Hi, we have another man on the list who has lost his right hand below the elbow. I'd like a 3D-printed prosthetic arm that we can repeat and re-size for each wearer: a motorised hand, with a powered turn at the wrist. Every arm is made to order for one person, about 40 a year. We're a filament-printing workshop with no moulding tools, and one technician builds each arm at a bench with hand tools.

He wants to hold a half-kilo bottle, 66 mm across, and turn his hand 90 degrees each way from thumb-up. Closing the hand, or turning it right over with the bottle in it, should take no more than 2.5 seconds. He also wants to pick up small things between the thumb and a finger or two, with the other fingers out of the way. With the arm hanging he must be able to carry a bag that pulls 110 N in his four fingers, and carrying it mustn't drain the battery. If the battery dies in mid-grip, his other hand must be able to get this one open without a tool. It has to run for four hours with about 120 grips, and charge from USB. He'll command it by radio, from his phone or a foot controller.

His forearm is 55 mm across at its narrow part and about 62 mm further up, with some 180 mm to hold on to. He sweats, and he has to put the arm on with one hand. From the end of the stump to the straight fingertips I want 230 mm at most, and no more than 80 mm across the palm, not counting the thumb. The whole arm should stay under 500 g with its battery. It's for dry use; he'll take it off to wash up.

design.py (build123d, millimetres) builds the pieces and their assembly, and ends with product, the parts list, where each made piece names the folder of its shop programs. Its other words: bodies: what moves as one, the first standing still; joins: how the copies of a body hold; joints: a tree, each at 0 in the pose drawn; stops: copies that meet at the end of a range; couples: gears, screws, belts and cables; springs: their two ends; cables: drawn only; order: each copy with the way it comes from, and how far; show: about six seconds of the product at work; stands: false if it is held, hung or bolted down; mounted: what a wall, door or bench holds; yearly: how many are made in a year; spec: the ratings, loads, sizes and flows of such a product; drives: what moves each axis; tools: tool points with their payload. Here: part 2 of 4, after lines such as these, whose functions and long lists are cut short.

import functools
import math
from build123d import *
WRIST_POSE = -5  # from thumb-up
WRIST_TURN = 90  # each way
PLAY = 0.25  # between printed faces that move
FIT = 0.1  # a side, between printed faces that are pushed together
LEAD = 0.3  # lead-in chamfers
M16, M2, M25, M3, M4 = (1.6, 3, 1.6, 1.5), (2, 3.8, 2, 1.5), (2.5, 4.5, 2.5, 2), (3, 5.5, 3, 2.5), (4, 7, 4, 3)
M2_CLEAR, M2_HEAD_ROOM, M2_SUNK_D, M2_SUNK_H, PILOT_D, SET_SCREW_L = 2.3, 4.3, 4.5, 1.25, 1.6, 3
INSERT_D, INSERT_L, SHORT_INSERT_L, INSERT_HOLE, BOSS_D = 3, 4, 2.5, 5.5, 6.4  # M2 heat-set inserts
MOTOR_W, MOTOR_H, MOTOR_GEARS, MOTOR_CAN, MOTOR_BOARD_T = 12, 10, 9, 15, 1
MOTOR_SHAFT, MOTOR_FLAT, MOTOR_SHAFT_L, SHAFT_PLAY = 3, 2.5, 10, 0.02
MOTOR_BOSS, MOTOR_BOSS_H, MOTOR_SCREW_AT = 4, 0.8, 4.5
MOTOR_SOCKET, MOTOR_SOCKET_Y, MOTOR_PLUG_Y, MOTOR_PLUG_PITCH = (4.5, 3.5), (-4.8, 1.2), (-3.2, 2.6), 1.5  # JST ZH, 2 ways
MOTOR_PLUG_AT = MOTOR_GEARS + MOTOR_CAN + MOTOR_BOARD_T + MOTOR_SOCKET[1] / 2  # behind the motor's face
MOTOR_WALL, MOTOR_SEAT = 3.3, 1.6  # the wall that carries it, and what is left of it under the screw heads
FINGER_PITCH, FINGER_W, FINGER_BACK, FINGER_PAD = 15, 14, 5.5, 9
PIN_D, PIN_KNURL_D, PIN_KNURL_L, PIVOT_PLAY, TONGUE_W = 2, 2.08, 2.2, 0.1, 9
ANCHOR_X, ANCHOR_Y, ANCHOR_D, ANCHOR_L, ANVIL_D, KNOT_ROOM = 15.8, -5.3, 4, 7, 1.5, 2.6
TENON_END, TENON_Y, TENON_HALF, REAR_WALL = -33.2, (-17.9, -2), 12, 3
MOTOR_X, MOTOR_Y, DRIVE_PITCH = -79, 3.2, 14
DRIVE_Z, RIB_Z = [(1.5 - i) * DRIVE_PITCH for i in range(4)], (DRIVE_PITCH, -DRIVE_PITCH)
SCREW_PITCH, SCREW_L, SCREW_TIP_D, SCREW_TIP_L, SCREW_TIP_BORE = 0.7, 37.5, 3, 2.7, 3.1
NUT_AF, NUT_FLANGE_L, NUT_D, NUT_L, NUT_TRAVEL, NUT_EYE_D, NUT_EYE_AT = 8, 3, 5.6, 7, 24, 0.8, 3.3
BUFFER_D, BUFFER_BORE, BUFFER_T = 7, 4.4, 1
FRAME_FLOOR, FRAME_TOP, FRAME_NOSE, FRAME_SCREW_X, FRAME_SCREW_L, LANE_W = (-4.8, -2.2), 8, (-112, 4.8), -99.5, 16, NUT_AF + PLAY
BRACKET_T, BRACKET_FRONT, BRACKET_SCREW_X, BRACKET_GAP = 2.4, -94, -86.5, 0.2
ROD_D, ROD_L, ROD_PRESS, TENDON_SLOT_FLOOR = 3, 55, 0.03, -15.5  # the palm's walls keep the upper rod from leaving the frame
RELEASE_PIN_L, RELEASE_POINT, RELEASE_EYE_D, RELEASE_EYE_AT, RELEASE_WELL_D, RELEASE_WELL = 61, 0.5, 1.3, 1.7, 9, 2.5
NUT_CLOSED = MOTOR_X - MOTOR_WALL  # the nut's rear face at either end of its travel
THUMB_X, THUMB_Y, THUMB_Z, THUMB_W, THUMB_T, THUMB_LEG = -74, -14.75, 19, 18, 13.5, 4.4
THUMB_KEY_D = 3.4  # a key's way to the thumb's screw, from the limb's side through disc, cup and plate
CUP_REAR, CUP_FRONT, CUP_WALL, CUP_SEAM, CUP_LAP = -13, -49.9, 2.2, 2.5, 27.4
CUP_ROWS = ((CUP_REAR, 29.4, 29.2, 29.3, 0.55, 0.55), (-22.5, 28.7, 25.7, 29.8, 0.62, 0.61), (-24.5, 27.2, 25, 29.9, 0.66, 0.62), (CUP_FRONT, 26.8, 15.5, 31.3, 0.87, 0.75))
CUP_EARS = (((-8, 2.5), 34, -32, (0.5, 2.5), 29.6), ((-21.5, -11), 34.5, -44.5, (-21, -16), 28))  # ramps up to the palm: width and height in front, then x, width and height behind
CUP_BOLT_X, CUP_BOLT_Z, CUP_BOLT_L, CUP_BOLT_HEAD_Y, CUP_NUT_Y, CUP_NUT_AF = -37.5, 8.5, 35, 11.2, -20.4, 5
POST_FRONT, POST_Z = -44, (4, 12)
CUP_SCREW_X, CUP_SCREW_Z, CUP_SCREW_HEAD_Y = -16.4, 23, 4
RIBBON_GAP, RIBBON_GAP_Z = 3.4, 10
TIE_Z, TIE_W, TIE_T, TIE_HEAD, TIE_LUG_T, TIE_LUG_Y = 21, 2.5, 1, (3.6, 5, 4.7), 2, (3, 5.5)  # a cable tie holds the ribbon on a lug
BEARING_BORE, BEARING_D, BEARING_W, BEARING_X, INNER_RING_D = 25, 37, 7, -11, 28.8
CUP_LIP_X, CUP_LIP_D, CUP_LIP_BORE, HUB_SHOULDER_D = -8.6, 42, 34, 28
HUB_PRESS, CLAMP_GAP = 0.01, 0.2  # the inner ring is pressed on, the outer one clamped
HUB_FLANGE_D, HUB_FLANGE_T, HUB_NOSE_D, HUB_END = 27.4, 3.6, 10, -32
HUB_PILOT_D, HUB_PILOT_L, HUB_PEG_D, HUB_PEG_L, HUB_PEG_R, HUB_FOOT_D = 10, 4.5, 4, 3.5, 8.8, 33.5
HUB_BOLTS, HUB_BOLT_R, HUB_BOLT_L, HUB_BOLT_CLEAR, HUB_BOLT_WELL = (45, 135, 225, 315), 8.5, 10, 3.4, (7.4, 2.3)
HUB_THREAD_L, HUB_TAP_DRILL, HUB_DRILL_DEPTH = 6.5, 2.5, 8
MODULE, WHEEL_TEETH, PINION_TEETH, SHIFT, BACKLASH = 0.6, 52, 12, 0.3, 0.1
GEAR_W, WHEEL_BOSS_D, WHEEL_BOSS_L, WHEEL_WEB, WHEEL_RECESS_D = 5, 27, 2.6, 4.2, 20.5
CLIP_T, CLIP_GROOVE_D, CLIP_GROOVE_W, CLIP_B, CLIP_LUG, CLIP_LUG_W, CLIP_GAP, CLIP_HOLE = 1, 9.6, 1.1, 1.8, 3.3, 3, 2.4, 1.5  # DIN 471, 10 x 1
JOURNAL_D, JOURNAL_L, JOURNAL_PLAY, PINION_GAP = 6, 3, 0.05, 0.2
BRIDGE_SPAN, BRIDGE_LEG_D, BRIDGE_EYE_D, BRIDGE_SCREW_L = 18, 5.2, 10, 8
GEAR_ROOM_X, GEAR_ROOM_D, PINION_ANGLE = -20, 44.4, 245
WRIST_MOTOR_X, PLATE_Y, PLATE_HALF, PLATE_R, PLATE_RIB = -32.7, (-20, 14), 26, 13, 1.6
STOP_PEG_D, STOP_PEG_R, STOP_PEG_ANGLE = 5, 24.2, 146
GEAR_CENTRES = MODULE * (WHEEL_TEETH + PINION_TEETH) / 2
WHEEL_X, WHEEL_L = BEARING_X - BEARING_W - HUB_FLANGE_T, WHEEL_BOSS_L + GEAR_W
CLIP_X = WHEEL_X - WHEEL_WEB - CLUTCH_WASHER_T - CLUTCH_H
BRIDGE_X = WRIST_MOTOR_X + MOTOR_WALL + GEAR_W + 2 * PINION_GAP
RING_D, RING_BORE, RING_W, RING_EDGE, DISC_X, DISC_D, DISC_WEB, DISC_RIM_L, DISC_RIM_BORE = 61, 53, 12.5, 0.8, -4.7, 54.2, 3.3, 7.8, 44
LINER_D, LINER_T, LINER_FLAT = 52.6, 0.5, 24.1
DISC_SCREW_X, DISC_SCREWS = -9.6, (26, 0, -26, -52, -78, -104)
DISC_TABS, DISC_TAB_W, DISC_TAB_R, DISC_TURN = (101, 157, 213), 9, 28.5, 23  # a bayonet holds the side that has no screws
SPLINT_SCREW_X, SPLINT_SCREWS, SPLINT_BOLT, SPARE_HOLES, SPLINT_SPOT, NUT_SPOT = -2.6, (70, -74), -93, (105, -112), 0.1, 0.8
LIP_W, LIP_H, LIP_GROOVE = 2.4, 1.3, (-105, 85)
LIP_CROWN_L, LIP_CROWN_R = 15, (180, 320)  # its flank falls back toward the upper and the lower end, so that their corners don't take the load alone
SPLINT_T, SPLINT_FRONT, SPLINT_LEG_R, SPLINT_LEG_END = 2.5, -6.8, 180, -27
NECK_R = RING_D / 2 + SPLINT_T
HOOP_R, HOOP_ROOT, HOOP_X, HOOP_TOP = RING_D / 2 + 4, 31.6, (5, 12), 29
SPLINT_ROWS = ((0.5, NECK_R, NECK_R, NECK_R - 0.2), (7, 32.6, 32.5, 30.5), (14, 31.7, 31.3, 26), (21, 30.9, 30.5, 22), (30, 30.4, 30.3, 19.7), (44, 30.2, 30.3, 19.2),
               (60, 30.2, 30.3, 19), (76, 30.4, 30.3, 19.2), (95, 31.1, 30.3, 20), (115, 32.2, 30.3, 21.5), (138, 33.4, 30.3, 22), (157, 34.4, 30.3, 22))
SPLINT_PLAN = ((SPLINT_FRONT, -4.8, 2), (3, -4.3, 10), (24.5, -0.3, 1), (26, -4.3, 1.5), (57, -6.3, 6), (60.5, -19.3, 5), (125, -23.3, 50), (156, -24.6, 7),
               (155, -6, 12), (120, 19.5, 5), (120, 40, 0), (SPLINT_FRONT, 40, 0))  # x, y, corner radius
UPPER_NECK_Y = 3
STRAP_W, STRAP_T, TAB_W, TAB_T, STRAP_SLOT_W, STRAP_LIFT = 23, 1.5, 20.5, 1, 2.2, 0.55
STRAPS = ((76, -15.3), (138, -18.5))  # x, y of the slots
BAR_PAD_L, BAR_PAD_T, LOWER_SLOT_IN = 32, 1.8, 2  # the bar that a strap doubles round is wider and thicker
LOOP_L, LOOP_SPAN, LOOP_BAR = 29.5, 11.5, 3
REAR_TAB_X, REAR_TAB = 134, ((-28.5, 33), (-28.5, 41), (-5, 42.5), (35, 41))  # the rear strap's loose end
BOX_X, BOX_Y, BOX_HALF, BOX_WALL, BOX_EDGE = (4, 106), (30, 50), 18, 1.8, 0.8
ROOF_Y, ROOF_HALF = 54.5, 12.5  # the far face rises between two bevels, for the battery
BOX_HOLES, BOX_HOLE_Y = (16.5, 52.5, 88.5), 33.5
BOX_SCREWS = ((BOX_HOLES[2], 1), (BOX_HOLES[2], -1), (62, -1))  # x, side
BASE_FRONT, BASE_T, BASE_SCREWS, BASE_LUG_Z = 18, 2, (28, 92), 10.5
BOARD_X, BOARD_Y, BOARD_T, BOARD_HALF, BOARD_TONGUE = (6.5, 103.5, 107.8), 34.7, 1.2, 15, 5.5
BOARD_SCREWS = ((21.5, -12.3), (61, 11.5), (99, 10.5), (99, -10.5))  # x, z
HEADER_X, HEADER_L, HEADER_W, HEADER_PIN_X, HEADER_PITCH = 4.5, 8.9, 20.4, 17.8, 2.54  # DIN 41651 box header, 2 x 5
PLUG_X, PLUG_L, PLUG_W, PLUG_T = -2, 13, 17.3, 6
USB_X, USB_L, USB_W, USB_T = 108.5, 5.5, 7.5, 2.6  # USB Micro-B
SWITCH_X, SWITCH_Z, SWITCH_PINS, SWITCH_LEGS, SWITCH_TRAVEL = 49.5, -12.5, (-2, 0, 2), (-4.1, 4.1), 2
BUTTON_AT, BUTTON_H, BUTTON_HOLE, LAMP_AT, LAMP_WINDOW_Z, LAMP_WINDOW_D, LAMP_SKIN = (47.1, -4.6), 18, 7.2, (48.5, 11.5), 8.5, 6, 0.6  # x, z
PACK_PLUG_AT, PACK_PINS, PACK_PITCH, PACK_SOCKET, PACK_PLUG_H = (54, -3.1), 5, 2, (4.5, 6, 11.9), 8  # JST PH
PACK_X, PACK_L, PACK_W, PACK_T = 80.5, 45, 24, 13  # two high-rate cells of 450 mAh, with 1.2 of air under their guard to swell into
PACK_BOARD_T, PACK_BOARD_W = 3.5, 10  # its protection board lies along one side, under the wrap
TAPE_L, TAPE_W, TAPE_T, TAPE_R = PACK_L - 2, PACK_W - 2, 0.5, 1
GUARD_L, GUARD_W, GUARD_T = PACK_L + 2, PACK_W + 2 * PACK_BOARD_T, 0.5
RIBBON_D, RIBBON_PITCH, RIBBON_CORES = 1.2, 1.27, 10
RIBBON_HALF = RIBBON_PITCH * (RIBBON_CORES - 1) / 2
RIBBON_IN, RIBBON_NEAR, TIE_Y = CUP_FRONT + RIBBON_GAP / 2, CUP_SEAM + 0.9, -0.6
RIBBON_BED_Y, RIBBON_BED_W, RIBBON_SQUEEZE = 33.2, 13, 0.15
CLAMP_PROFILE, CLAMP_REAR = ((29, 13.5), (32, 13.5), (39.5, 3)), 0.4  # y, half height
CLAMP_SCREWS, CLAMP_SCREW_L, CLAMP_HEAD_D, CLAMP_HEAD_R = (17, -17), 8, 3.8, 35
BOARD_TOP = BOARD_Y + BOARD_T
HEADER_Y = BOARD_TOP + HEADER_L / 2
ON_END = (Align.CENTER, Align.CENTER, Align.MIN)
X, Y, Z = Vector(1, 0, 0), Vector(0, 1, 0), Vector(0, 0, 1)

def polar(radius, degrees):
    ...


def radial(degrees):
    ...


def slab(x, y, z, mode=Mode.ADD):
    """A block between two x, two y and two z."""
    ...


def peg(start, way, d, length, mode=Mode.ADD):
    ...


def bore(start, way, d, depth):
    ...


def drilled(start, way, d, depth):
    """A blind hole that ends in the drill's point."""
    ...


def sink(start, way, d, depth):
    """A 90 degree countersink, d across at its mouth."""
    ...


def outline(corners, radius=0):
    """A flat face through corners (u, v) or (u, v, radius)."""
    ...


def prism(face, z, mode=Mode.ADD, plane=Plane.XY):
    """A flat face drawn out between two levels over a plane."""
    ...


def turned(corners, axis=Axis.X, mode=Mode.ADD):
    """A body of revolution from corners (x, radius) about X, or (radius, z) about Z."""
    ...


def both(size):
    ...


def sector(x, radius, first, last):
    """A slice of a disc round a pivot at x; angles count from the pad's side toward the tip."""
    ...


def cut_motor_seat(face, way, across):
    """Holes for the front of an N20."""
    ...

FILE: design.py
def make_motor_bracket():
    """It is pushed forward until the screws touch their balls, and then screwed down, so that the tendons don't pull on the gearboxes."""
    top = FRAME_TOP + BRACKET_T
    with BuildPart() as part:
        slab((MOTOR_X, NUT_CLOSED), (FRAME_FLOOR[1], top), both(ROD_L))
        slab((MOTOR_X, BRACKET_FRONT), (FRAME_TOP, top), both(ROD_L))
        for z in DRIVE_Z:
            cut_motor_seat(Vector(MOTOR_X, MOTOR_Y, z), -X, Z)
            bore((MOTOR_X - MOTOR_SEAT, MOTOR_Y, z), -X, M4[0] + 2 * PLAY, MOTOR_WALL)
            slab((NUT_CLOSED, NUT_CLOSED + 2), (FRAME_FLOOR[1], MOTOR_Y), (z - KNOT_ROOM / 2, z + KNOT_ROOM / 2), Mode.SUBTRACT)  # room for the tendon's knot
        for z in (0, *RIB_Z):
            with BuildSketch(Plane((BRACKET_SCREW_X, top, z), x_dir=X, z_dir=-Y)):
                SlotCenterToCenter(2 * BRACKET_GAP, M2_CLEAR)
            extrude(amount=BRACKET_T, mode=Mode.SUBTRACT)
    return part.part


def make_drive_nut():
    """Along z from its rear face; the tendon is knotted behind the eye in its flange."""
    with BuildPart() as part:
        with BuildSketch():
            RegularPolygon(NUT_AF / 2, 6, major_radius=False)
        extrude(amount=NUT_FLANGE_L)
        Cylinder(NUT_D / 2, NUT_L, align=ON_END)
        bore((0, 0, 0), Z, M4[0], NUT_L)
        bore((-NUT_EYE_AT, 0, 0), Z, NUT_EYE_D, NUT_FLANGE_L)
    return part.part


def make_release_pin():
    """Along z from its outer end. To set it again, the nuts are run to their buffers and each tendon is pushed behind the pin as it goes in."""
    with BuildPart() as part:
        Cylinder(ROD_D / 2, RELEASE_PIN_L, align=ON_END)
        chamfer(part.edges().filter_by(GeomType.CIRCLE), RELEASE_POINT)
        bore((-ROD_D, 0, RELEASE_EYE_AT), X, RELEASE_EYE_D, 2 * ROD_D)
    return part.part


def make_nut_buffer():
    """The open stop: the motor's current rises as the nut runs into it."""
    with BuildPart() as part:
        Cylinder(BUFFER_D / 2, BUFFER_T, align=ON_END)
        bore((0, 0, 0), Z, BUFFER_BORE, BUFFER_T)
    return part.part


# ---------------------------------------------------------------- wrist

def cup_section(x, palm, back, half, full_palm, full_back, wall=0):
    """Four curves; a fullness of 0.55 is round, 1 nearly square."""
    with BuildSketch() as section:
        with BuildLine():
            for y, full in ((back - wall, full_back), (wall - palm, full_palm)):
                for z in (half - wall, wall - half):
                    Bezier((y, 0), (y, full * z), (full * y, z), (0, z))
        make_face()
    return Plane.YZ.offset(x) * section.sketch


def plate_outline(grown=0):
    with BuildSketch() as sketch:
        with Locations((sum(PLATE_Y) / 2, 0)):
            RectangleRounded(PLATE_Y[1] - PLATE_Y[0] + 2 * grown, 2 * (PLATE_HALF + grown), PLATE_R + grown)
    return sketch.sketch


@functools.cache
def cup():
    """Both halves, before they are parted."""
    plate_rear, bearing_front = WRIST_MOTOR_X + MOTOR_WALL, BEARING_X - BEARING_W - 1.5 * FIT
    room_rear = WRIST_MOTOR_X - FIT - PLATE_RIB
    with BuildPart() as room:
        loft([cup_section(x - (x == CUP_FRONT), *row, CUP_WALL) for x, *row in CUP_ROWS[-2:]], ruled=True)
        slab((room_rear, 0), (-40, 40), both(80), Mode.SUBTRACT)
        slab((CUP_FRONT - 2, 0), (-40, TENON_Y[0]), both(2 * TENON_HALF + 4), Mode.SUBTRACT)  # the tenon's bed
        for side in (1, -1):
            slab((POST_FRONT, 0), (0, 40), (side * POST_Z[0], side * POST_Z[1]), Mode.SUBTRACT)  # posts that clamp it
    with BuildPart() as part:
        loft([cup_section(*row) for row in CUP_ROWS], ruled=True)
        for side in (1, -1):
            for front_y, front_z, rear_x, rear_y, rear_z in CUP_EARS:
                loft([Plane.YZ.offset(x) * outline([(y[0], side * 22), (y[1], side * 22), (y[1], side * z), (y[0], side * (z - drop))], 0.6)
                      for x, y, z, drop in ((CUP_FRONT, front_y, front_z, 0.1 * -front_y[0]), (rear_x, rear_y, rear_z, 0.1 * -rear_y[0]))])
        add(room.part, mode=Mode.SUBTRACT)
        peg((CUP_REAR - 1, 0, 0), X, CUP_LIP_D, CUP_LIP_X - CUP_REAR + 1)
        peg((CUP_REAR - 1, *polar(STOP_PEG_R, STOP_PEG_ANGLE)), X, STOP_PEG_D, CUP_LIP_X - CUP_REAR + 1)
        with Locations(Rot(STOP_PEG_ANGLE, 0, 0)):  # ties the stop peg to the lip
            slab((CUP_REAR - 1, CUP_LIP_X), (CUP_LIP_D / 2 - 1, STOP_PEG_R), both(STOP_PEG_D - 1.4))
        turned([(0, 0), (0, CUP_LIP_BORE / 2), (BEARING_X, CUP_LIP_BORE / 2), (BEARING_X, BEARING_D / 2), (bearing_front, BEARING_D / 2), (bearing_front, CUP_LIP_BORE / 2),
                (GEAR_ROOM_X, CUP_LIP_BORE / 2), (GEAR_ROOM_X, 0)], mode=Mode.SUBTRACT)  # seat of the 6805
        bore((GEAR_ROOM_X, 0, 0), -X, GEAR_ROOM_D, GEAR_ROOM_X - plate_rear - PLATE_RIB)
        bore((GEAR_ROOM_X, 0, 0), -X, CUP_LIP_BORE, GEAR_ROOM_X - plate_rear)
        prism(plate_outline(-PLATE_RIB), (room_rear, plate_rear + PLATE_RIB + 1), Mode.SUBTRACT, Plane.YZ)
        prism(plate_outline(FIT), (WRIST_MOTOR_X - FIT, plate_rear + FIT), Mode.SUBTRACT, Plane.YZ)  # groove for the motor plate
        my, mz = polar(GEAR_CENTRES, PINION_ANGLE)
        slab((room_rear, WRIST_MOTOR_X), (my - MOTOR_W / 2 - 0.5, 0), (mz - MOTOR_H / 2 - 0.5, 0), Mode.SUBTRACT)
        prism(plate_outline(-0.6) & outline([(4, -8), (-30, -8), (-30, -30), (4, -30)]), (plate_rear, GEAR_ROOM_X), Mode.SUBTRACT, Plane.YZ)  # room for the pinion and its bridge
        bore((0, THUMB_Y, THUMB_Z), -X, THUMB_KEY_D, -CUP_FRONT)
        slab((room_rear - 1, TENON_END + PLAY), TENON_Y, both(2 * TENON_HALF + 2 * PLAY), Mode.SUBTRACT)
        for side in (1, -1):
            bore((CUP_BOLT_X, -40, side * CUP_BOLT_Z), Y, M25[0] + 0.3, 80)
            bore((CUP_BOLT_X, CUP_BOLT_HEAD_Y, side * CUP_BOLT_Z), Y, M25[1] + 0.4, 20)
            with BuildSketch(Plane((CUP_BOLT_X, CUP_NUT_Y, side * CUP_BOLT_Z), x_dir=X, z_dir=-Y)):
                RegularPolygon(CUP_NUT_AF / 2 + FIT, 6, major_radius=False)
            extrude(amount=10, mode=Mode.SUBTRACT)
            bore((CUP_SCREW_X, 0, side * CUP_SCREW_Z), -Y, INSERT_D, INSERT_HOLE)
            bore((CUP_SCREW_X, 0, side * CUP_SCREW_Z), Y, M2_CLEAR, 10)
            bore((CUP_SCREW_X, CUP_SCREW_HEAD_Y, side * CUP_SCREW_Z), Y, M2_HEAD_ROOM, 30)
    return part.part


def cup_parting(gap):
    """All that lies toward the back of the seam; the outer skin laps over it."""
    lap = CUP_LAP - gap
    return outline([(gap, -lap), (CUP_SEAM + gap, -lap), (CUP_SEAM + gap, -40), (40, -40), (40, 40), (CUP_SEAM + gap, 40), (CUP_SEAM + gap, lap), (gap, lap)])


def make_cup_front():
    with BuildPart() as part:
        add(cup())
        prism(cup_parting(0), (-60, 0), Mode.SUBTRACT, Plane.YZ)
    return part.part


def make_cup_back():
    with BuildPart() as part:
        add(cup())
        prism(cup_parting(CLAMP_GAP), (-60, 0), Mode.INTERSECT, Plane.YZ)  # stands off the other half, so that the screws squeeze bearing and tenon
        for side in (1, -1):
            slab((POST_FRONT, WRIST_MOTOR_X - FIT - PLATE_RIB), (TENON_Y[1], 1), (side * POST_Z[0], side * POST_Z[1]))
            bore((CUP_BOLT_X, TENON_Y[1], side * CUP_BOLT_Z), Y, M25[0] + 0.3, 5)
        slab((CUP_FRONT - 1, CUP_FRONT + RIBBON_GAP), (-1, 40), (RIBBON_GAP_Z, 40), Mode.SUBTRACT)  # the ribbon's way in
        lug = RIBBON_IN + RIBBON_D / 2
        prism(outline([(lug, TIE_Z - 3), (lug + TIE_LUG_T, TIE_Z - 3), (lug + TIE_LUG_T, TIE_Z + 3), (lug + 5, TIE_Z + 3), (lug + 5, TIE_Z + 8), (lug, TIE_Z + 8)]),
              (-TIE_LUG_Y[1], -TIE_LUG_Y[0]), plane=Plane.XZ)
    return part.part


def bridge_legs():
    middle = radial(PINION_ANGLE) * GEAR_CENTRES
    return [middle + radial(PINION_ANGLE + side) * (BRIDGE_SPAN / 2) for side in (90, -90)]


def make_motor_plate():
    face = X * WRIST_MOTOR_X
    with BuildPart() as part:
        prism(plate_outline(), (WRIST_MOTOR_X, WRIST_MOTOR_X + MOTOR_WALL), plane=Plane.YZ)
        bore(face, X, HUB_NOSE_D + 2 * PLAY, MOTOR_WALL)  # pilots the hub until the cup is shut
        chamfer([e for side in part.faces().filter_by(Plane.YZ) for e in side.edges()], LEAD)
        cut_motor_seat(face + radial(PINION_ANGLE) * GEAR_CENTRES, X, Y)
        for leg in bridge_legs():
            bore(face + leg, X, M2_CLEAR, MOTOR_WALL)
        bore((WRIST_MOTOR_X, THUMB_Y, THUMB_Z), X, THUMB_KEY_D, MOTOR_WALL)
    return part.part


def make_pinion_bridge():
    """The pinion's outer bearing."""
    foot, eye = WRIST_MOTOR_X + MOTOR_WALL, X * BRIDGE_X + radial(PINION_ANGLE) * GEAR_CENTRES
    with BuildPart() as part:
        with BuildSketch(Plane(eye + X * JOURNAL_L, x_dir=radial(PINION_ANGLE + 90), z_dir=-X)):
            SlotCenterToCenter(BRIDGE_SPAN, BRIDGE_LEG_D)
            Circle(BRIDGE_EYE_D / 2)
        extrude(amount=BRIDGE_X + JOURNAL_L - foot)
        bore(eye, -X, BRIDGE_SPAN - BRIDGE_LEG_D, BRIDGE_X - foot)  # room for the teeth
        bore(eye, X, JOURNAL_D, JOURNAL_L)
        sink(eye, X, JOURNAL_D + 2 * LEAD, LEAD)
        for leg in bridge_legs():
            bore(X * foot + leg, X, PILOT_D, BRIDGE_X + JOURNAL_L - foot)
    return part.part


def gear_outline(teeth, shift):
    """Involute teeth of 20 degrees; a tooth's middle lies on +x."""
    pitch_r = MODULE * teeth / 2
    base_r, root_r, tip_r = pitch_r * math.cos(math.radians(20)), pitch_r + MODULE * (shift - 1.25), pitch_r + MODULE * (shift + 1)
    involute = lambda r: math.tan(a := math.acos(min(base_r / r, 1))) - a
    thick = MODULE * (math.pi / 2 + 2 * shift * math.tan(math.radians(20))) - BACKLASH
    half = lambda r: math.degrees(thick / 2 / pitch_r + involute(pitch_r) - involute(r))
    start_r = max(base_r, root_r + 0.2)
    flank = [start_r + (tip_r - start_r) * k / 4 for k in range(5)]
    with BuildSketch() as sketch:
        with BuildLine():
            for k in range(teeth):
                mid, step = 360 * k / teeth, 360 / teeth
                for side in (-1, 1):
                    Line(polar(root_r, mid + side * half(root_r)), polar(start_r, mid + side * half(start_r)))
                    Spline(*[polar(r, mid + side * half(r)) for r in flank])
                ThreePointArc(polar(tip_r, mid - half(tip_r)), polar(tip_r, mid), polar(tip_r, mid + half(tip_r)))
                ThreePointArc(polar(root_r, mid + half(root_r)), polar(root_r, mid + step / 2), polar(root_r, mid + step - half(root_r)))
        make_face()
    return sketch.sketch


def make_wrist_wheel():
    """Along x from the face that rubs on the hub's flange; the clutch's spring lies in its recess."""
    with BuildPart() as part:
        prism(gear_outline(WHEEL_TEETH, -SHIFT), (-WHEEL_L, -WHEEL_BOSS_L), plane=Plane.YZ)
        peg((0, 0, 0), -X, WHEEL_BOSS_D, WHEEL_BOSS_L)
        bore((0, 0, 0), -X, HUB_NOSE_D + FIT, WHEEL_L)
        bore((-WHEEL_WEB, 0, 0), -X, WHEEL_RECESS_D, WHEEL_L)
    return part.part

def hub_profiles():
    """The outside as (x, radius): from the nose to the flange's rim, and from the rear face to the same."""
    rear, flange, nose, seat, rim = BEARING_X, BEARING_X - BEARING_W, HUB_NOSE_D / 2, (BEARING_BORE + HUB_PRESS) / 2, HUB_FLANGE_D / 2
    return ([(HUB_END, nose - 2 * LEAD), (HUB_END + 2 * LEAD, nose), (WHEEL_X, nose), (WHEEL_X, rim)],
            [(rear, seat - 2 * LEAD), (rear - 2 * LEAD, seat), (flange, seat), (flange, rim)])


def make_wrist_hub():
    """Carries the 6805, the wheel and its clutch, so that they go into the cup as one."""
    front, rear = hub_profiles()
    with BuildPart() as part:
        turned([(HUB_END, 0), *front, *reversed(rear), (rear[0][0], 0)])
        groove = (CLIP_X - CLIP_T, CLIP_X - CLIP_T + CLIP_GROOVE_W)
        turned([(groove[0], CLIP_GROOVE_D / 2), (groove[1], CLIP_GROOVE_D / 2), (groove[1], HUB_NOSE_D), (groove[0], HUB_NOSE_D)], mode=Mode.SUBTRACT)
        bore(X * BEARING_X, -X, HUB_PILOT_D + 2 * FIT, HUB_PILOT_L + PLAY)
        for y in (HUB_PEG_R, -HUB_PEG_R):
            drilled(Vector(BEARING_X, y, 0), -X, HUB_PEG_D + 2 * FIT, HUB_PEG_L)
        for angle in HUB_BOLTS:
            drilled(X * BEARING_X + radial(angle) * HUB_BOLT_R, -X, HUB_TAP_DRILL, HUB_DRILL_DEPTH)
            bore(X * BEARING_X + radial(angle) * HUB_BOLT_R, -X, M3[0], HUB_THREAD_L)
    return part.part


def d_section(play=0):
    with BuildSketch() as section:
        Circle((MOTOR_SHAFT + play) / 2)
        with Locations((0, MOTOR_FLAT - MOTOR_SHAFT / 2 + play)):
            Rectangle(2 * MOTOR_SHAFT, MOTOR_SHAFT, align=(Align.CENTER, Align.MIN), mode=Mode.SUBTRACT)
    return section.sketch


def make_wrist_pinion():
    """Along z from the motor's side: teeth, then the journal. Its D bore slides on the shaft."""
    with BuildPart() as part:
        prism(gear_outline(PINION_TEETH, SHIFT), (0, GEAR_W))
        peg((0, 0, GEAR_W), Z, JOURNAL_D - JOURNAL_PLAY, JOURNAL_L)
        chamfer(part.faces().sort_by(Axis.Z)[-1].edges(), LEAD)
        prism(d_section(SHAFT_PLAY), (0, GEAR_W + JOURNAL_L), Mode.SUBTRACT)
        sink((0, 0, 0), Z, MOTOR_SHAFT + 2 * LEAD, MOTOR_SHAFT / 2)
    return part.part


def stop_angles():
    """Where the stop peg's middle stands at both ends of the wrist's turn."""
    return STOP_PEG_ANGLE - WRIST_TURN, STOP_PEG_ANGLE + WRIST_TURN


def make_closing_disc():
    web, rim, pilot_end = DISC_X - DISC_WEB, DISC_X - DISC_RIM_L, BEARING_X - HUB_PILOT_L
    with BuildPart() as part:
        half = DISC_TAB_W / 2
        tab = outline([(DISC_X, -half), (DISC_X, half), (web + 2 * LEAD, half), (web, half - 2), (web, 2 - half), (web + 2 * LEAD, -half)])
        for angle in DISC_TABS:  # their ramps draw the disc onto the ring's shoulder
            prism(tab, (DISC_D / 2 - 2, DISC_TAB_R), plane=Plane((0, 0, 0), x_dir=X, z_dir=radial(angle)))
        peg((0, 0, 0), -X, 2 * DISC_TAB_R, RING_W, Mode.INTERSECT)
        turned([(DISC_X, 0), (DISC_X, DISC_D / 2 - LEAD), (DISC_X - LEAD, DISC_D / 2), (rim, DISC_D / 2), (rim, DISC_RIM_BORE / 2 - 0.5), (web, DISC_RIM_BORE / 2 - 0.5), (web, HUB_FOOT_D / 2),
                (BEARING_X, HUB_SHOULDER_D / 2), (BEARING_X, HUB_PILOT_D / 2), (pilot_end + 2 * LEAD, HUB_PILOT_D / 2), (pilot_end, HUB_PILOT_D / 2 - 2 * LEAD), (pilot_end, 0)])  # shoulder for the 6805 and pilot for the hub
        for y in (HUB_PEG_R, -HUB_PEG_R):  # they take the hub's torque
            peg((BEARING_X, y, 0), -X, HUB_PEG_D, HUB_PEG_L)
            chamfer(part.edges().filter_by(GeomType.CIRCLE).sort_by(lambda e: (e.arc_center - Vector(BEARING_X - HUB_PEG_L, y, 0)).length)[0], 2 * LEAD)
        for angle in HUB_BOLTS:  # under the liner
            bore(X * DISC_X + radial(angle) * HUB_BOLT_R, -X, HUB_BOLT_CLEAR, DISC_X - BEARING_X)
            bore(X * DISC_X + radial(angle) * HUB_BOLT_R, -X, *HUB_BOLT_WELL)
        first, last = stop_angles()
        reach = math.degrees(math.asin(STOP_PEG_D / 2 / STOP_PEG_R))
        with BuildSketch() as track:  # the rim's two ends stop the wrist
            Polygon((0, 0), *[polar(60, first - reach + (last - first + 2 * reach) * k / 4) for k in range(5)], align=None)
            Circle(CUP_LIP_D / 2, mode=Mode.SUBTRACT)
        prism(track.sketch, (rim - 1, web), Mode.SUBTRACT, Plane.YZ)
        for angle in DISC_SCREWS:
            bore(X * DISC_SCREW_X + radial(angle) * (DISC_D / 2 + 1), -radial(angle), INSERT_D, INSERT_HOLE + 2.5)
        bore((Rot(WRIST_POSE, 0, 0) * Pos(0, THUMB_Y, THUMB_Z)).position, -X, THUMB_KEY_D, RING_W)
    return part.part


def make_disc_liner():
    """Self-adhesive film on the limb's side: it keeps sweat from the hub's bolts and the key's hole, and peels off to reach them. Its flat clears the splint's bolt."""
    with BuildPart() as part:
        Cylinder(LINER_D / 2, LINER_T, align=ON_END)
        slab((LINER_FLAT, LINER_D), both(LINER_D), (0, LINER_T), Mode.SUBTRACT)
    return part.part


def splint_nut_seat():
    return Plane(X * SPLINT_SCREW_X + radial(SPLINT_BOLT) * (RING_BORE / 2 + NUT_SPOT), x_dir=X.cross(radial(SPLINT_BOLT)), z_dir=-radial(SPLINT_BOLT))


def make_wrist_ring():
    with BuildPart() as part:
        turned([(0, RING_BORE / 2, 0.5), (0, RING_D / 2, RING_EDGE), (-RING_W, RING_D / 2, RING_EDGE), (-RING_W, DISC_D / 2 + FIT + LEAD, 0), (-RING_W + LEAD, DISC_D / 2 + FIT, 0),
                (DISC_X, DISC_D / 2 + FIT, 0), (DISC_X, RING_BORE / 2, 0)])
        for angle, d in [*((a, PILOT_D) for a in SPLINT_SCREWS + CLAMP_SCREWS + SPARE_HOLES), (SPLINT_BOLT, M2_CLEAR)]:
            bore(X * SPLINT_SCREW_X + radial(angle) * 25, radial(angle), d, 8)
        with BuildSketch(splint_nut_seat()):  # the nut's pocket
            RegularPolygon(2 + FIT / 2, 6, major_radius=False)
        extrude(amount=2, mode=Mode.SUBTRACT)
        with BuildSketch() as groove:  # for the splint's lip
            Polygon((0, 0), *[polar(RING_D, LIP_GROOVE[0] + (LIP_GROOVE[1] - LIP_GROOVE[0]) * k / 4) for k in range(5)], align=None)
            Circle(RING_D / 2 - LIP_H - FIT, mode=Mode.SUBTRACT)
        prism(groove.sketch, (SPLINT_FRONT - FIT, SPLINT_FRONT + LIP_W), Mode.SUBTRACT, Plane.YZ)
        half = math.degrees(math.asin((DISC_TAB_W / 2 + 2 * PLAY) / (DISC_D / 2)))
        for angle in DISC_TABS:  # bayonet slots: the way in, and the groove
            for first, front in ((angle + DISC_TURN, -RING_W), (angle, DISC_X - DISC_WEB)):
                prism(sector(0, DISC_TAB_R + PLAY, 90 + first - half, 90 + angle + DISC_TURN + half), (front, DISC_X), Mode.SUBTRACT, Plane.YZ)
        for angle in DISC_SCREWS:
            mouth = X * DISC_SCREW_X + radial(angle) * RING_D / 2
            bore(mouth, -radial(angle), M2_CLEAR, 4)
            sink(mouth, -radial(angle), M2_SUNK_D, M2_SUNK_H)
    return part.part


# ---------------------------------------------------------------- splint and straps

def plate_height(half, back, corner, y):
    """The outer face of either plate, which curves gently in toward its free edge."""
    return half - SPLINT_LEG_R + math.sqrt(SPLINT_LEG_R ** 2 - (back - corner - y) ** 2)


def splint_section(x, half, back, corner):
    lean = math.degrees(math.asin((back - corner - SPLINT_LEG_END) / SPLINT_LEG_R))
    with BuildSketch() as section:
        with BuildLine():
            ends = []
            for t in (0, SPLINT_T):
                for side in (1, -1):
                    on_leg = lambda a: (back - corner + polar(SPLINT_LEG_R - t, 90 + a)[0], side * (half - SPLINT_LEG_R + polar(SPLINT_LEG_R - t, 90 + a)[1]))
                    on_corner = lambda a: (back - corner + polar(corner - t, a)[0], side * (half - corner + polar(corner - t, a)[1]))
                    ThreePointArc(on_leg(lean), on_leg(lean / 2), on_leg(0))
                    ThreePointArc(on_corner(90), on_corner(45), on_corner(0))
                    ends.append(on_leg(lean))
                Line((back - t, half - corner), (back - t, corner - half))
            Line(ends[0], ends[2])
            Line(ends[1], ends[3])
        make_face()
    return Plane.YZ.offset(x) * section.sketch


def plate_level(x, y):
    """The same at the x of one of the rows."""
    return plate_height(*next(r for r in SPLINT_ROWS if r[0] == x)[1:], y)


def make_splint():
    with BuildPart() as part:
        loft([splint_section(*row) for row in SPLINT_ROWS])
        extrude(splint_section(*SPLINT_ROWS[0]), amount=SPLINT_ROWS[0][0] - SPLINT_FRONT + 1, dir=-X)
        crest, root, flank = RING_D / 2 - LIP_H, NECK_R - 1, SPLINT_FRONT + LIP_W
        with BuildPart():  # the lip, crowned at both ends
            turned([(SPLINT_FRONT, root), (SPLINT_FRONT, crest + LEAD), (SPLINT_FRONT + LEAD, crest), (flank, crest), (flank, root)])
            for side, end, radius in zip((1, -1), (UPPER_NECK_Y, SPLINT_PLAN[0][1]), LIP_CROWN_R):
                with BuildSketch():
                    with Locations((flank, end + LIP_CROWN_L)):
                        Rectangle(LIP_W, LIP_CROWN_L + 2, align=(Align.CENTER, Align.MAX))
                    with Locations((flank - radius, end + LIP_CROWN_L)):
                        Circle(radius, mode=Mode.SUBTRACT)
                extrude(amount=side * NECK_R, mode=Mode.SUBTRACT)
        with BuildPart():  # the thicker wall behind the lip
            turned([(SPLINT_FRONT - 1, root), (SPLINT_FRONT - 1, HOOP_R), (HOOP_X[0], HOOP_R), (HOOP_X[1], HOOP_ROOT)])
            slab((SPLINT_FRONT - 2, HOOP_X[1] + 1), (HOOP_TOP, 40), both(80), Mode.SUBTRACT)
        slab((SPLINT_FRONT, 0), (root - 1, RIBBON_BED_Y), both(RIBBON_BED_W))  # the ribbon's bed, which locates its clamp
        for x, y in STRAPS:  # pads under the lower plate
            under = -plate_level(x, y) - BAR_PAD_T
            within = [(at, SPLINT_T / 2 - plate_level(x, at)) for at in (y + 9, SPLINT_LEG_END)]
            prism(outline([(SPLINT_LEG_END, under), (y + 6, under), *within]), (x - BAR_PAD_L / 2, x + BAR_PAD_L / 2), plane=Plane.YZ)
        prism(outline(SPLINT_PLAN), both(80), Mode.INTERSECT)
        step = SPLINT_PLAN[2]
        prism(outline([(SPLINT_FRONT - 2, -10, 0), (step[0] - 1, -10, 0), (step[0] - 1, step[1] + 0.3, 0), (SPLINT_FRONT + 0.5, UPPER_NECK_Y, 2.5), (SPLINT_FRONT - 2, UPPER_NECK_Y + 6, 0)]), (0, 40), Mode.SUBTRACT)
        slab((BASE_FRONT - 1, 125), (BOX_Y[0], 40), both(40), Mode.SUBTRACT)  # flat for the box
        for x, y in STRAPS:
            for inward, side in ((0, 1), (LOWER_SLOT_IN, -1)):
                with BuildSketch():
                    with Locations((x, y + inward)):
                        SlotOverall(STRAP_W + 2, STRAP_SLOT_W)
                extrude(amount=side * 40, mode=Mode.SUBTRACT)
        for angle in (*SPLINT_SCREWS, *CLAMP_SCREWS, SPLINT_BOLT):
            bore(X * SPLINT_SCREW_X + radial(angle) * 29, radial(angle), M2_CLEAR, 6)
        for angle in (*SPLINT_SCREWS, SPLINT_BOLT):
            bore(X * SPLINT_SCREW_X + radial(angle) * (HOOP_R - SPLINT_SPOT), radial(angle), M2_HEAD_ROOM, 2)
        inside = SPLINT_ROWS[-1][2] - SPLINT_T
        for x in BASE_SCREWS:  # sunk on the limb's side
            bore((x, inside - 1, 0), Y, M2_CLEAR, 5)
            sink((x, inside - 0.2, 0), Y, M2_SUNK_D + 0.4, M2_SUNK_H + 0.2)
    return part.part


def strap_level(x, y):
    """The highest that a plate stands at y across the width of a strap."""
    return plate_level(x, y) + STRAP_LIFT


def loop_centre(x, y):
    middle = y + (LOOP_BAR + STRAP_T + LOOP_SPAN) / 2
    return Vector(x, middle, strap_level(x, middle + LOOP_SPAN / 2) + STRAP_T + LOOP_BAR / 2 + 0.2)


def band(x, width, thickness, corners, radius):
    with BuildLine(Plane.YZ.offset(x)) as path:
        FilletPolyline(*corners, radius=radius)
    with BuildSketch(Plane(path.line @ 0, x_dir=X, z_dir=path.line % 0)) as section:
        Rectangle(width, thickness)
    sweep(section.sketch, path.line)


def strap(x, y, tail):
    """From its eye round the loop's far bar, over the near bar, through both plates and back round the lower one's edge."""
    loop, wrap = loop_centre(x, y), (LOOP_BAR + STRAP_T) / 2 + 0.05
    far, low = loop.Y + LOOP_SPAN / 2 + wrap, -plate_level(x, y) - BAR_PAD_T - STRAP_T / 2 - 0.1
    with BuildPart() as part:
        band(x, STRAP_W, STRAP_T, [(loop.Y - 1, loop.Z - wrap), (far, loop.Z - wrap), (far, loop.Z + wrap), (loop.Y + 3.4, loop.Z + wrap), (loop.Y + 1.4, loop.Z + 0.6),
                                   (loop.Y - 1.4, loop.Z + wrap + 0.8), (y, loop.Z + wrap + 0.3), (y + LOWER_SLOT_IN, low), (tail[0], low), *tail[1:]], 2)
    return part.part


def front_return():
    return (STRAPS[0][1] - 7.2, -24), (STRAPS[0][1] - STRAP_T - 0.1, 21)


def make_front_strap():
    foot, end = front_return()
    return strap(*STRAPS[0], (foot[0], foot, end))


def make_rear_strap():
    foot, end = (-26.2, -29), (REAR_TAB[0][0] + (STRAP_T + TAB_T) / 2, REAR_TAB[0][1])
    with BuildPart() as part:
        add(strap(*STRAPS[1], (foot[0], foot)))
        for x, (y, z) in ((STRAPS[1][0], foot), (REAR_TAB_X + 1, end), (REAR_TAB_X + 1, (end[0], end[1] + 4))):
            with BuildSketch(Plane((x, y, z))):
                Rectangle(STRAP_W, STRAP_T)
        loft(ruled=True)
    return part.part


def make_front_hook_tab():
    (y0, z0), (y1, z1) = front_return()
    out = (STRAP_T + TAB_T) / 2 + 0.01
    with BuildPart() as part:
        band(STRAPS[0][0] - 1, TAB_W, TAB_T, [(y0 - out, z0 - 4), (y0 - out, z0 + 0.1), (y1 - out, z1)], 2 + out)
    return part.part


def make_rear_hook_tab():
    x, end = REAR_TAB_X, REAR_TAB[-1][0]
    with BuildPart() as part:
        band(x, TAB_W, TAB_T, REAR_TAB, 3)
        with BuildSketch(Plane.XY.offset(30)):  # its end is cut round
            with Locations((x, end)):
                Rectangle(TAB_W + 2, 12)
            with Locations((x, end - 16.2)):
                Circle(16, mode=Mode.SUBTRACT)
        extrude(amount=20, mode=Mode.SUBTRACT)
    return part.part


def make_strap_loop():
    with BuildPart() as part:
        with BuildSketch():
            RectangleRounded(LOOP_L, LOOP_SPAN + LOOP_BAR, 4)
            RectangleRounded(STRAP_W + 0.6, LOOP_SPAN - LOOP_BAR, 1.2, mode=Mode.SUBTRACT)
        extrude(amount=LOOP_BAR / 2, both=True)
        fillet([e for face in part.faces().filter_by(Plane.XY) for e in face.edges()], 1.1)
    return part.part


# ---------------------------------------------------------------- side box

def box_section(wall=0):
    bevel = math.atan2(ROOF_Y - BOX_Y[1], BOX_HALF - ROOF_HALF)
    corners = [(BOX_Y[0], BOX_HALF - wall), (BOX_Y[1] - wall * math.tan(math.pi / 4 - bevel / 2), BOX_HALF - wall), (ROOF_Y - wall, ROOF_HALF - wall * math.tan(bevel / 2))]
    return outline(corners + [(y, -z) for y, z in reversed(corners)])


def make_box_cover():
    (x0, x1), y0, y1 = BOX_X, BOX_Y[0], ROOF_Y
    with BuildPart() as part:
        prism(box_section(), BOX_X, plane=Plane.YZ)
        fillet(part.edges().filter_by(lambda e: e.center().Y > y0 + 1), BOX_EDGE)
        prism(box_section(BOX_WALL), (x0 + BOX_WALL, x1 - BOX_WALL), Mode.SUBTRACT, Plane.YZ)
        bore((x0 - 1, 0, 0), X, 2 * NECK_R + 1.4, BASE_FRONT - x0)  # clears the splint's neck
        slab((x0 - 1, x0 + 3), (y0, BOARD_TOP + HEADER_L + PLAY), both(HEADER_W + 2 * PLAY), Mode.SUBTRACT)  # ribbon socket
        slab((x1 - 3, x1 + 1), (y0, BOARD_TOP + USB_T + PLAY), both(2 * BOARD_TONGUE + 2 * PLAY), Mode.SUBTRACT)  # USB socket
        slab((SWITCH_X - 4.5, SWITCH_X + 4.5), (y0, BOARD_TOP + 5), (-BOX_HALF - 1, -10), Mode.SUBTRACT)  # a fingertip's room at the main switch
        bore((LAMP_AT[0], y1 - LAMP_SKIN, LAMP_WINDOW_Z), -Y, LAMP_WINDOW_D, BOX_WALL)  # the lamp shines through this skin
        with BuildSketch(Plane.XZ.offset(-y1)):  # grip button
            with Locations(BUTTON_AT):
                RectangleRounded(BUTTON_HOLE, BUTTON_HOLE, 0.8)
        extrude(amount=BOX_WALL, mode=Mode.SUBTRACT)
        with BuildSketch(Plane.XZ.offset(-y1)):  # dished for a fingertip
            with Locations(BUTTON_AT):
                RectangleRounded(BUTTON_HOLE + 2.4, BUTTON_HOLE + 2.4, 2)
        extrude(amount=1.2, taper=45, mode=Mode.SUBTRACT)
        for x in BOX_HOLES[:2]:
            bore((x, BOX_HOLE_Y, BOX_HALF), -Z, PILOT_D, 3)
        for x, side in BOX_SCREWS:
            bore((x, BOX_HOLE_Y, side * BOX_HALF), -side * Z, M2_CLEAR, 3)
        for x in (PACK_X - PACK_L / 2 - 0.9, PACK_X + PACK_L / 2 + 0.9):  # ribs that locate the battery
            slab((x - 0.6, x + 0.6), (y1 - BOX_WALL - 3, y1 - 1), both(PACK_W - 4))
    return part.part


def make_box_base():
    y0, half = BOX_Y[0], BOX_HALF - BOX_WALL - 0.05
    with BuildPart() as part:
        slab((BASE_FRONT, BOX_X[1] - BOX_WALL - FIT), (y0, y0 + BASE_T), both(2 * half))
        slab((BOX_X[1] - 4, BOX_X[1]), (y0, BOARD_Y - FIT), both(2 * BOARD_TONGUE))  # closes the notch under the USB socket
        for x, z, top in [*((x, z, BOARD_Y) for x, z in BOARD_SCREWS), *((x, 0, BOARD_Y - 0.6) for x in BASE_SCREWS)]:
            peg((x, y0, z), Y, BOSS_D - 0.6, top - y0)
            bore((x, y0, z), Y, INSERT_D, top - y0)
        for x, side in BOX_SCREWS:
            slab((x - BOSS_D / 2, x + BOSS_D / 2), (y0, BOX_HOLE_Y + BOSS_D / 2), (side * BASE_LUG_Z, side * half))
            bore((x, BOX_HOLE_Y, side * half), -side * Z, INSERT_D, half - BASE_LUG_Z)
    return part.part


def make_ribbon_clamp():
    jaw, stop = RIBBON_BED_Y + RIBBON_D - RIBBON_SQUEEZE, PLUG_X - PLAY
    with BuildPart() as part:
        prism(outline([*CLAMP_PROFILE, *[(y, -z) for y, z in reversed(CLAMP_PROFILE)]], 1), (SPLINT_FRONT, CLAMP_REAR), plane=Plane.YZ)
        bore(X * SPLINT_FRONT, X, 2 * (NECK_R + FIT), CLAMP_REAR - SPLINT_FRONT)
        prism(outline([(SPLINT_FRONT, 25), (SPLINT_FRONT, jaw + LEAD), (SPLINT_FRONT + 2 * LEAD, jaw), (stop, jaw, 2), (stop, 45), (CLAMP_REAR, 45), (CLAMP_REAR, 25)]),
              both(RIBBON_BED_W + 4 * FIT), Mode.SUBTRACT)  # the ribbon's way, eased at both ends
        for angle in CLAMP_SCREWS:
            head = X * SPLINT_SCREW_X + radial(angle) * CLAMP_HEAD_R
            bore(head, -radial(angle), M2_CLEAR, 4)
            sink(head, -radial(angle), CLAMP_HEAD_D, 1)
            bore(head, radial(angle), CLAMP_HEAD_D + 2 * FIT, 4)
    return part.part


def board_corners():
    """The board's edge as (x, z) on the arm, notched for the base's lugs."""
    x0, x1, x2 = BOARD_X
    edges = {}
    for side in (1, -1):
        edge = [(x0, BOARD_HALF)]
        for x in sorted(x for x, s in BOX_SCREWS if s == side):
            a, b = x - BOSS_D / 2 - 0.5, x + BOSS_D / 2 + 0.5
            edge += [(a, BOARD_HALF), (a, BASE_LUG_Z - 0.5), (b, BASE_LUG_Z - 0.5), (b, BOARD_HALF)]
        edges[side] = [(x, side * z) for x, z in edge + [(x1, BOARD_HALF), (x1, BOARD_TONGUE), (x2, BOARD_TONGUE)]]
    return edges[1] + edges[-1][::-1]


def header_pins():
    return [(HEADER_PIN_X - HEADER_PITCH * (k % 2), HEADER_PITCH * (2 - k // 2)) for k in range(RIBBON_CORES)]


def pack_pins():
    return [(PACK_PLUG_AT[0] + 0.55, PACK_PLUG_AT[1] + PACK_PITCH * (k - (PACK_PINS - 1) / 2)) for k in range(PACK_PINS)]


def make_control_board():  # lies flat, its y against the arm's z
    with BuildPart() as part:
        prism(outline([(x, -z) for x, z in board_corners()], 1), (0, BOARD_T))
        for d, places in ((2.2, BOARD_SCREWS), (1, header_pins()), (0.75, pack_pins()), (0.9, [(SWITCH_X + x, SWITCH_Z) for x in SWITCH_PINS]), (1.5, [(SWITCH_X + x, SWITCH_Z) for x in SWITCH_LEGS])):
            for x, z in places:
                bore((x, -z, 0), Z, d, BOARD_T)
    return part.part


def make_battery_tape():
    with BuildPart() as part:
        with BuildSketch():
            RectangleRounded(TAPE_L, TAPE_W, TAPE_R)
        extrude(amount=TAPE_T)
    return part.part


def make_battery_guard():  # a stiff film between the pouch and the board's screws and USB socket
    with BuildPart() as part:
        with BuildSketch():
            RectangleRounded(GUARD_L, GUARD_W, TAPE_R)
        extrude(amount=GUARD_T)
    return part.part


# ---------------------------------------------------------------- bought parts

def cut_key_socket(top, across_flats, depth):
    with BuildSketch(Plane.XY.offset(top)) as socket:
        RegularPolygon(across_flats / 2, 6, major_radius=False)
    extrude(socket.sketch, amount=-depth, mode=Mode.SUBTRACT)


def make_cap_screw(size, length):
    d, head_d, head_h, key = size
    with BuildPart() as part:
        turned([(0, -length), (0.38 * d, -length), (d / 2, 0.12 * d - length), (d / 2, 0), (head_d / 2, 0), (head_d / 2, 0.9 * head_h), (head_d / 2 - 0.1 * head_h, head_h), (0, head_h)], Axis.Z)
        cut_key_socket(head_h, key, 0.55 * head_h)
    return part.part


def make_button_screw(size, length):
    d, head_d, head_h, key = size
    with BuildPart() as part:
        with BuildSketch(Plane.XZ):
            with BuildLine():
                rim, crown = (head_d / 2, 0.15 * head_h), (0.6 * key, head_h)
                Polyline(crown, (0, head_h), (0, -length), (0.38 * d, -length), (d / 2, 0.12 * d - length), (d / 2, 0), (head_d / 2, 0), rim)
                RadiusArc(crown, rim, head_d / 2)
            make_face()
        revolve(axis=Axis.Z)
        cut_key_socket(head_h, key, 0.65 * head_h)
    return part.part


def make_clamp_screw():
    with BuildPart() as part:
        turned([(0, -CLAMP_SCREW_L), (0.7, -CLAMP_SCREW_L), (1, 0.5 - CLAMP_SCREW_L), (1, 1 - CLAMP_HEAD_D / 2), (CLAMP_HEAD_D / 2, 0), (0, 0)], Axis.Z)
        for size in ((2.2, 0.5), (0.5, 2.2)):  # cross recess
            Box(*size, 1.2, mode=Mode.SUBTRACT)
    return part.part


def make_sunk_screw(length):
    with BuildPart() as part:
        turned([(0, -length), (0.8, -length), (1, 0.2 - length), (1, -M2_SUNK_H), (M2_SUNK_D / 2, 0), (0, 0)], Axis.Z)
        cut_key_socket(0, 1.3, 0.9)
    return part.part


def make_pan_screw(length, tapping=True):
    point = [(0.2, -length), (1, 1.6 - length)] if tapping else [(0.75, -length), (1, 0.25 - length)]
    head = [(1.9, 0), (1.9, 0.96), (1.3, 1.66), (0, 1.66)] if tapping else [(2, 0), (2, 0.7), (1.2, 1.6), (0, 1.6)]
    with BuildPart() as part:
        turned([(0, -length), *point, (1, 0), *head], Axis.Z)
        for size in ((2.2, 0.5), (0.5, 2.2)):  # cross recess
            with Locations((0, 0, 0.8)):
                Box(*size, 1, align=ON_END, mode=Mode.SUBTRACT)
    return part.part


def make_set_screw(length):
    with BuildPart() as part:
        turned([(0, -length), (0.75, -length), (1, 0.25 - length), (1, 0), (0, 0)], Axis.Z)
        cut_key_socket(0, 0.9, 1)
    return part.part


def make_nut(d, across_flats, height, collar=0):
    with BuildPart() as part:
        with BuildSketch():
            RegularPolygon(across_flats / 2, 6, major_radius=False)
        extrude(amount=height)
        if collar:
            Cylinder(0.47 * across_flats, height + collar, align=ON_END)
        Hole(d / 2)
    return part.part


def make_ring(bore_d, d, height, foot=0):
    """Inserts, washers and the rings of a bearing."""
    with BuildPart() as part:
        turned([(bore_d / 2, foot), (d / 2, foot), (d / 2, foot + height), (bore_d / 2, foot + height)], Axis.Z)
    return part.part


def make_o_ring(bore_d, cord):
    with BuildPart() as part:
        Torus((bore_d + cord) / 2, cord / 2)
    return part.part


def make_pin(d, length):
    with BuildPart() as part:
        Cylinder(d / 2, length, align=ON_END)
        chamfer(part.edges().filter_by(GeomType.CIRCLE), d / 10)
    return part.part


def make_finger_pin():
    with BuildPart() as part:
        add(make_pin(PIN_D, FINGER_W))
        peg((0, 0, PIN_D / 10), Z, PIN_KNURL_D, PIN_KNURL_L - PIN_D / 10)  # the knurl, at its mean diameter
    return part.part


def make_ball(d):
    with BuildPart() as part:
        Sphere(d / 2)
    return part.part


def make_disc_spring(bore_d, d, thickness, height):
    """As fitted; its inner edge stands on z = 0."""
    with BuildPart() as part:
        turned([(bore_d / 2, 0), (d / 2, height - thickness), (d / 2, height), (bore_d / 2, thickness)], Axis.Z)
    return part.part


def make_circlip():
    inner, across = CLIP_GROOVE_D / 2, (CLIP_GAP + CLIP_LUG_W) / 2
    down = math.sqrt((inner + CLIP_LUG - CLIP_HOLE) ** 2 - across ** 2)
    with BuildPart() as part:
        with BuildSketch():
            with Locations((0, 0.2 * CLIP_B)):
                Circle(inner + 0.8 * CLIP_B)
            with Locations((-across, -0.6 * inner), (across, -0.6 * inner)):
                Rectangle(CLIP_LUG_W, inner + CLIP_LUG, align=(Align.CENTER, Align.MAX))
            Circle(inner + CLIP_LUG, mode=Mode.INTERSECT)
            Circle(inner, mode=Mode.SUBTRACT)
            Rectangle(CLIP_GAP, inner + 2 * CLIP_LUG, align=(Align.CENTER, Align.MAX), mode=Mode.SUBTRACT)
            with Locations((-across, -down), (across, -down)):
                Circle(CLIP_HOLE / 2, mode=Mode.SUBTRACT)
        extrude(amount=CLIP_T)
    return part.part


def make_cable_tie():
    """Drawn tight round the flat ribbon and its lug, its tail cut off."""
    r, far, back = RIBBON_D / 2, TIE_Y + 2 * RIBBON_HALF, RIBBON_D / 2 + TIE_LUG_T
    inside = outline([(-r, TIE_Y - r), (r, TIE_Y - r), (back, TIE_LUG_Y[0]), (back, TIE_LUG_Y[1]), (r, far + r), (-r, far + r)])
    with BuildPart() as part:
        with BuildSketch():
            offset(inside, amount=TIE_T)
            add(inside, mode=Mode.SUBTRACT)
        extrude(amount=TIE_W / 2, both=True)
        slab((back + TIE_T / 2, back + TIE_T / 2 + TIE_HEAD[0]), (TIE_LUG_Y[1] - TIE_HEAD[1], TIE_LUG_Y[1]), both(TIE_HEAD[2]))
    return part.part


def make_gear_motor():
    end, top = -MOTOR_GEARS - MOTOR_CAN, (Align.CENTER, Align.CENTER, Align.MAX)
    with BuildPart() as motor:
        Box(MOTOR_W, MOTOR_H, 1.5, align=top)  # front plate
        with Locations((0, 0, -MOTOR_GEARS + 1)):
            Box(MOTOR_W, MOTOR_H, 1, align=top)
        with Locations((MOTOR_W / 2 - 1.1, 1.1 - MOTOR_H / 2, -0.5), (1.1 - MOTOR_W / 2, MOTOR_H / 2 - 1.1, -0.5)):
            Cylinder(1, MOTOR_GEARS - 1, align=top)  # posts between the plates
        with Locations((-1.8, -1.8, 0.8 - MOTOR_GEARS)):
            Cylinder(2.9, 3.2, align=ON_END)  # a middle gear
        Cylinder(MOTOR_BOSS / 2, MOTOR_BOSS_H, align=ON_END)
        Cylinder(MOTOR_SHAFT / 2 + 0.03, 4, mode=Mode.SUBTRACT)
        with Locations((-MOTOR_SCREW_AT, 0, 0), (MOTOR_SCREW_AT, 0, 0)):
            Cylinder(M16[0] / 2, 4, mode=Mode.SUBTRACT)
        with BuildSketch(Plane.XY.offset(-MOTOR_GEARS)):
            Circle(MOTOR_W / 2)
            Rectangle(MOTOR_W + 1, MOTOR_H, mode=Mode.INTERSECT)
        extrude(amount=-MOTOR_CAN)
        with Locations((0, 0, end)):
            Box(MOTOR_W, MOTOR_H, MOTOR_BOARD_T, align=top)  # the socket's board
        (width, depth), middle = MOTOR_SOCKET, -MOTOR_PLUG_AT
        slab(both(width), MOTOR_SOCKET_Y, (middle - depth / 2, middle + depth / 2))
        slab(both(width - 1), MOTOR_PLUG_Y, (middle - depth / 2 + 0.5, middle + depth / 2 - 0.5), Mode.SUBTRACT)
        slab(both(1.2), MOTOR_PLUG_Y, (middle - depth / 2, middle), Mode.SUBTRACT)  # keyway
    return motor.part

def make_motor_plug():
    (width, depth), middle = MOTOR_SOCKET, -MOTOR_PLUG_AT
    with BuildPart() as part:
        slab(both(width - 0.96), MOTOR_PLUG_Y, (middle - depth / 2 + 0.5, middle + depth / 2 - 0.5))
        chamfer(part.faces().sort_by(Axis.Y)[0].edges(), LEAD)
        slab(both(1), (MOTOR_PLUG_Y[0] + 0.5, MOTOR_PLUG_Y[1]), (middle - depth / 2, middle))  # key
    return part.part


def add_last_gear():
    with Locations((0, 0, -4.5)):
        Cylinder(MOTOR_SHAFT / 2, MOTOR_BOSS_H + 4.7, align=ON_END)
        Cylinder(3.5, 2.8, align=ON_END)


def make_gear_motor_shaft():
    with BuildPart() as shaft:
        add_last_gear()
        prism(d_section(), (MOTOR_BOSS_H, MOTOR_SHAFT_L))
    return shaft.part


def make_lead_screw():
    with BuildPart() as shaft:
        add_last_gear()
        turned([(0, SCREW_L), (SCREW_TIP_D / 2 - LEAD, SCREW_L), (SCREW_TIP_D / 2, SCREW_L - LEAD), (SCREW_TIP_D / 2, SCREW_L - SCREW_TIP_L),
                (M4[0] / 2, SCREW_L - SCREW_TIP_L), (M4[0] / 2, MOTOR_BOSS_H + 0.2), (0, MOTOR_BOSS_H + 0.2)], Axis.Z)
    return shaft.part


def make_battery():
    with BuildPart() as part:
        Box(PACK_L, PACK_W, PACK_T, align=ON_END)
        fillet(part.edges(), 1.2)
        slab(both(PACK_L), (-PACK_W / 2 - PACK_BOARD_T, 3 - PACK_W / 2), (PACK_T - PACK_BOARD_W, PACK_T))
    return part.part


def make_ribbon_socket():
    with BuildPart() as part:
        slab((HEADER_X, HEADER_X + HEADER_L), (BOARD_TOP, BOARD_TOP + HEADER_L), both(HEADER_W))
        slab((HEADER_X, PLUG_X + PLUG_L), (HEADER_Y - PLUG_T / 2 - FIT, HEADER_Y + PLUG_T / 2 + FIT), both(PLUG_W + 2 * FIT), Mode.SUBTRACT)
        slab((HEADER_X, PLUG_X + PLUG_L), (HEADER_Y, BOARD_TOP + HEADER_L), both(4.1), Mode.SUBTRACT)  # keyway
        for k, (x, z) in enumerate(header_pins()):
            level = HEADER_Y + HEADER_PITCH * (0.5 - k % 2)
            slab((HEADER_X + HEADER_L, x + 0.3), (level - 0.3, level + 0.3), (z - 0.3, z + 0.3))
            slab((x - 0.3, x + 0.3), (BOARD_Y - 1, level), (z - 0.3, z + 0.3))
    return part.part


def make_ribbon_plug():
    with BuildPart() as part:
        slab((PLUG_X, PLUG_X + PLUG_L), (HEADER_Y - PLUG_T / 2, HEADER_Y + PLUG_T / 2), both(PLUG_W))
        chamfer(part.faces().sort_by(Axis.X)[0].edges(), 0.8)
        slab((HEADER_X + 1, PLUG_X + PLUG_L), (HEADER_Y, HEADER_Y + PLUG_T / 2 + 1), both(3.7))  # key
        slab((PLUG_X + 1.6, PLUG_X + 1.6 + RIBBON_D + 0.1), (30, 50), both(RIBBON_CORES * RIBBON_PITCH + 0.3), Mode.SUBTRACT)  # under the strain relief
    return part.part


def make_usb_socket():
    with BuildPart() as part:
        with BuildSketch(Plane.YZ.offset(USB_X)):
            with Locations((BOARD_TOP + USB_T / 2, 0)):
                RectangleRounded(USB_T, USB_W, 0.8)
        extrude(amount=-USB_L)
        slab((USB_X, USB_X - 4), (BOARD_TOP + 0.35, BOARD_TOP + USB_T - 0.35), both(6.9), Mode.SUBTRACT)
        slab((USB_X - 1, USB_X - 4), (BOARD_TOP + 1.3, BOARD_TOP + 1.9), both(5))  # tongue
    return part.part


def make_battery_socket():
    (x, z), (width, height, length) = PACK_PLUG_AT, PACK_SOCKET
    with BuildPart() as part:
        slab((x - width / 2, x + width / 2), (BOARD_TOP, BOARD_TOP + height), (z - length / 2, z + length / 2))
        slab((x - width / 2 + 0.5, x + width / 2 - 0.5), (BOARD_TOP + 1.5, BOARD_TOP + height), (z - length / 2 + 0.5, z + length / 2 - 0.5), Mode.SUBTRACT)
        slab((x - width / 2, x), (BOARD_TOP + 1.5, BOARD_TOP + height), (z - 3.1, z + 3.1), Mode.SUBTRACT)  # keyway
        for px, pz in pack_pins():
            slab((px - 0.25, px + 0.25), (BOARD_Y - 2, BOARD_TOP), (pz - 0.25, pz + 0.25))
    return part.part


def make_battery_plug():
    (x, z), (width, height, length) = PACK_PLUG_AT, PACK_SOCKET
    with BuildPart() as part:
        slab((x - width / 2 + 0.5, x + width / 2 - 0.5), (BOARD_TOP + 1.5, BOARD_TOP + PACK_PLUG_H), (z - length / 2 + 0.48, z + length / 2 - 0.48))
        chamfer(part.faces().sort_by(Axis.Y)[0].edges(), LEAD)
        slab((x - width / 2, x), (BOARD_TOP + 2, BOARD_TOP + PACK_PLUG_H), (z - 3, z + 3))  # key
    return part.part
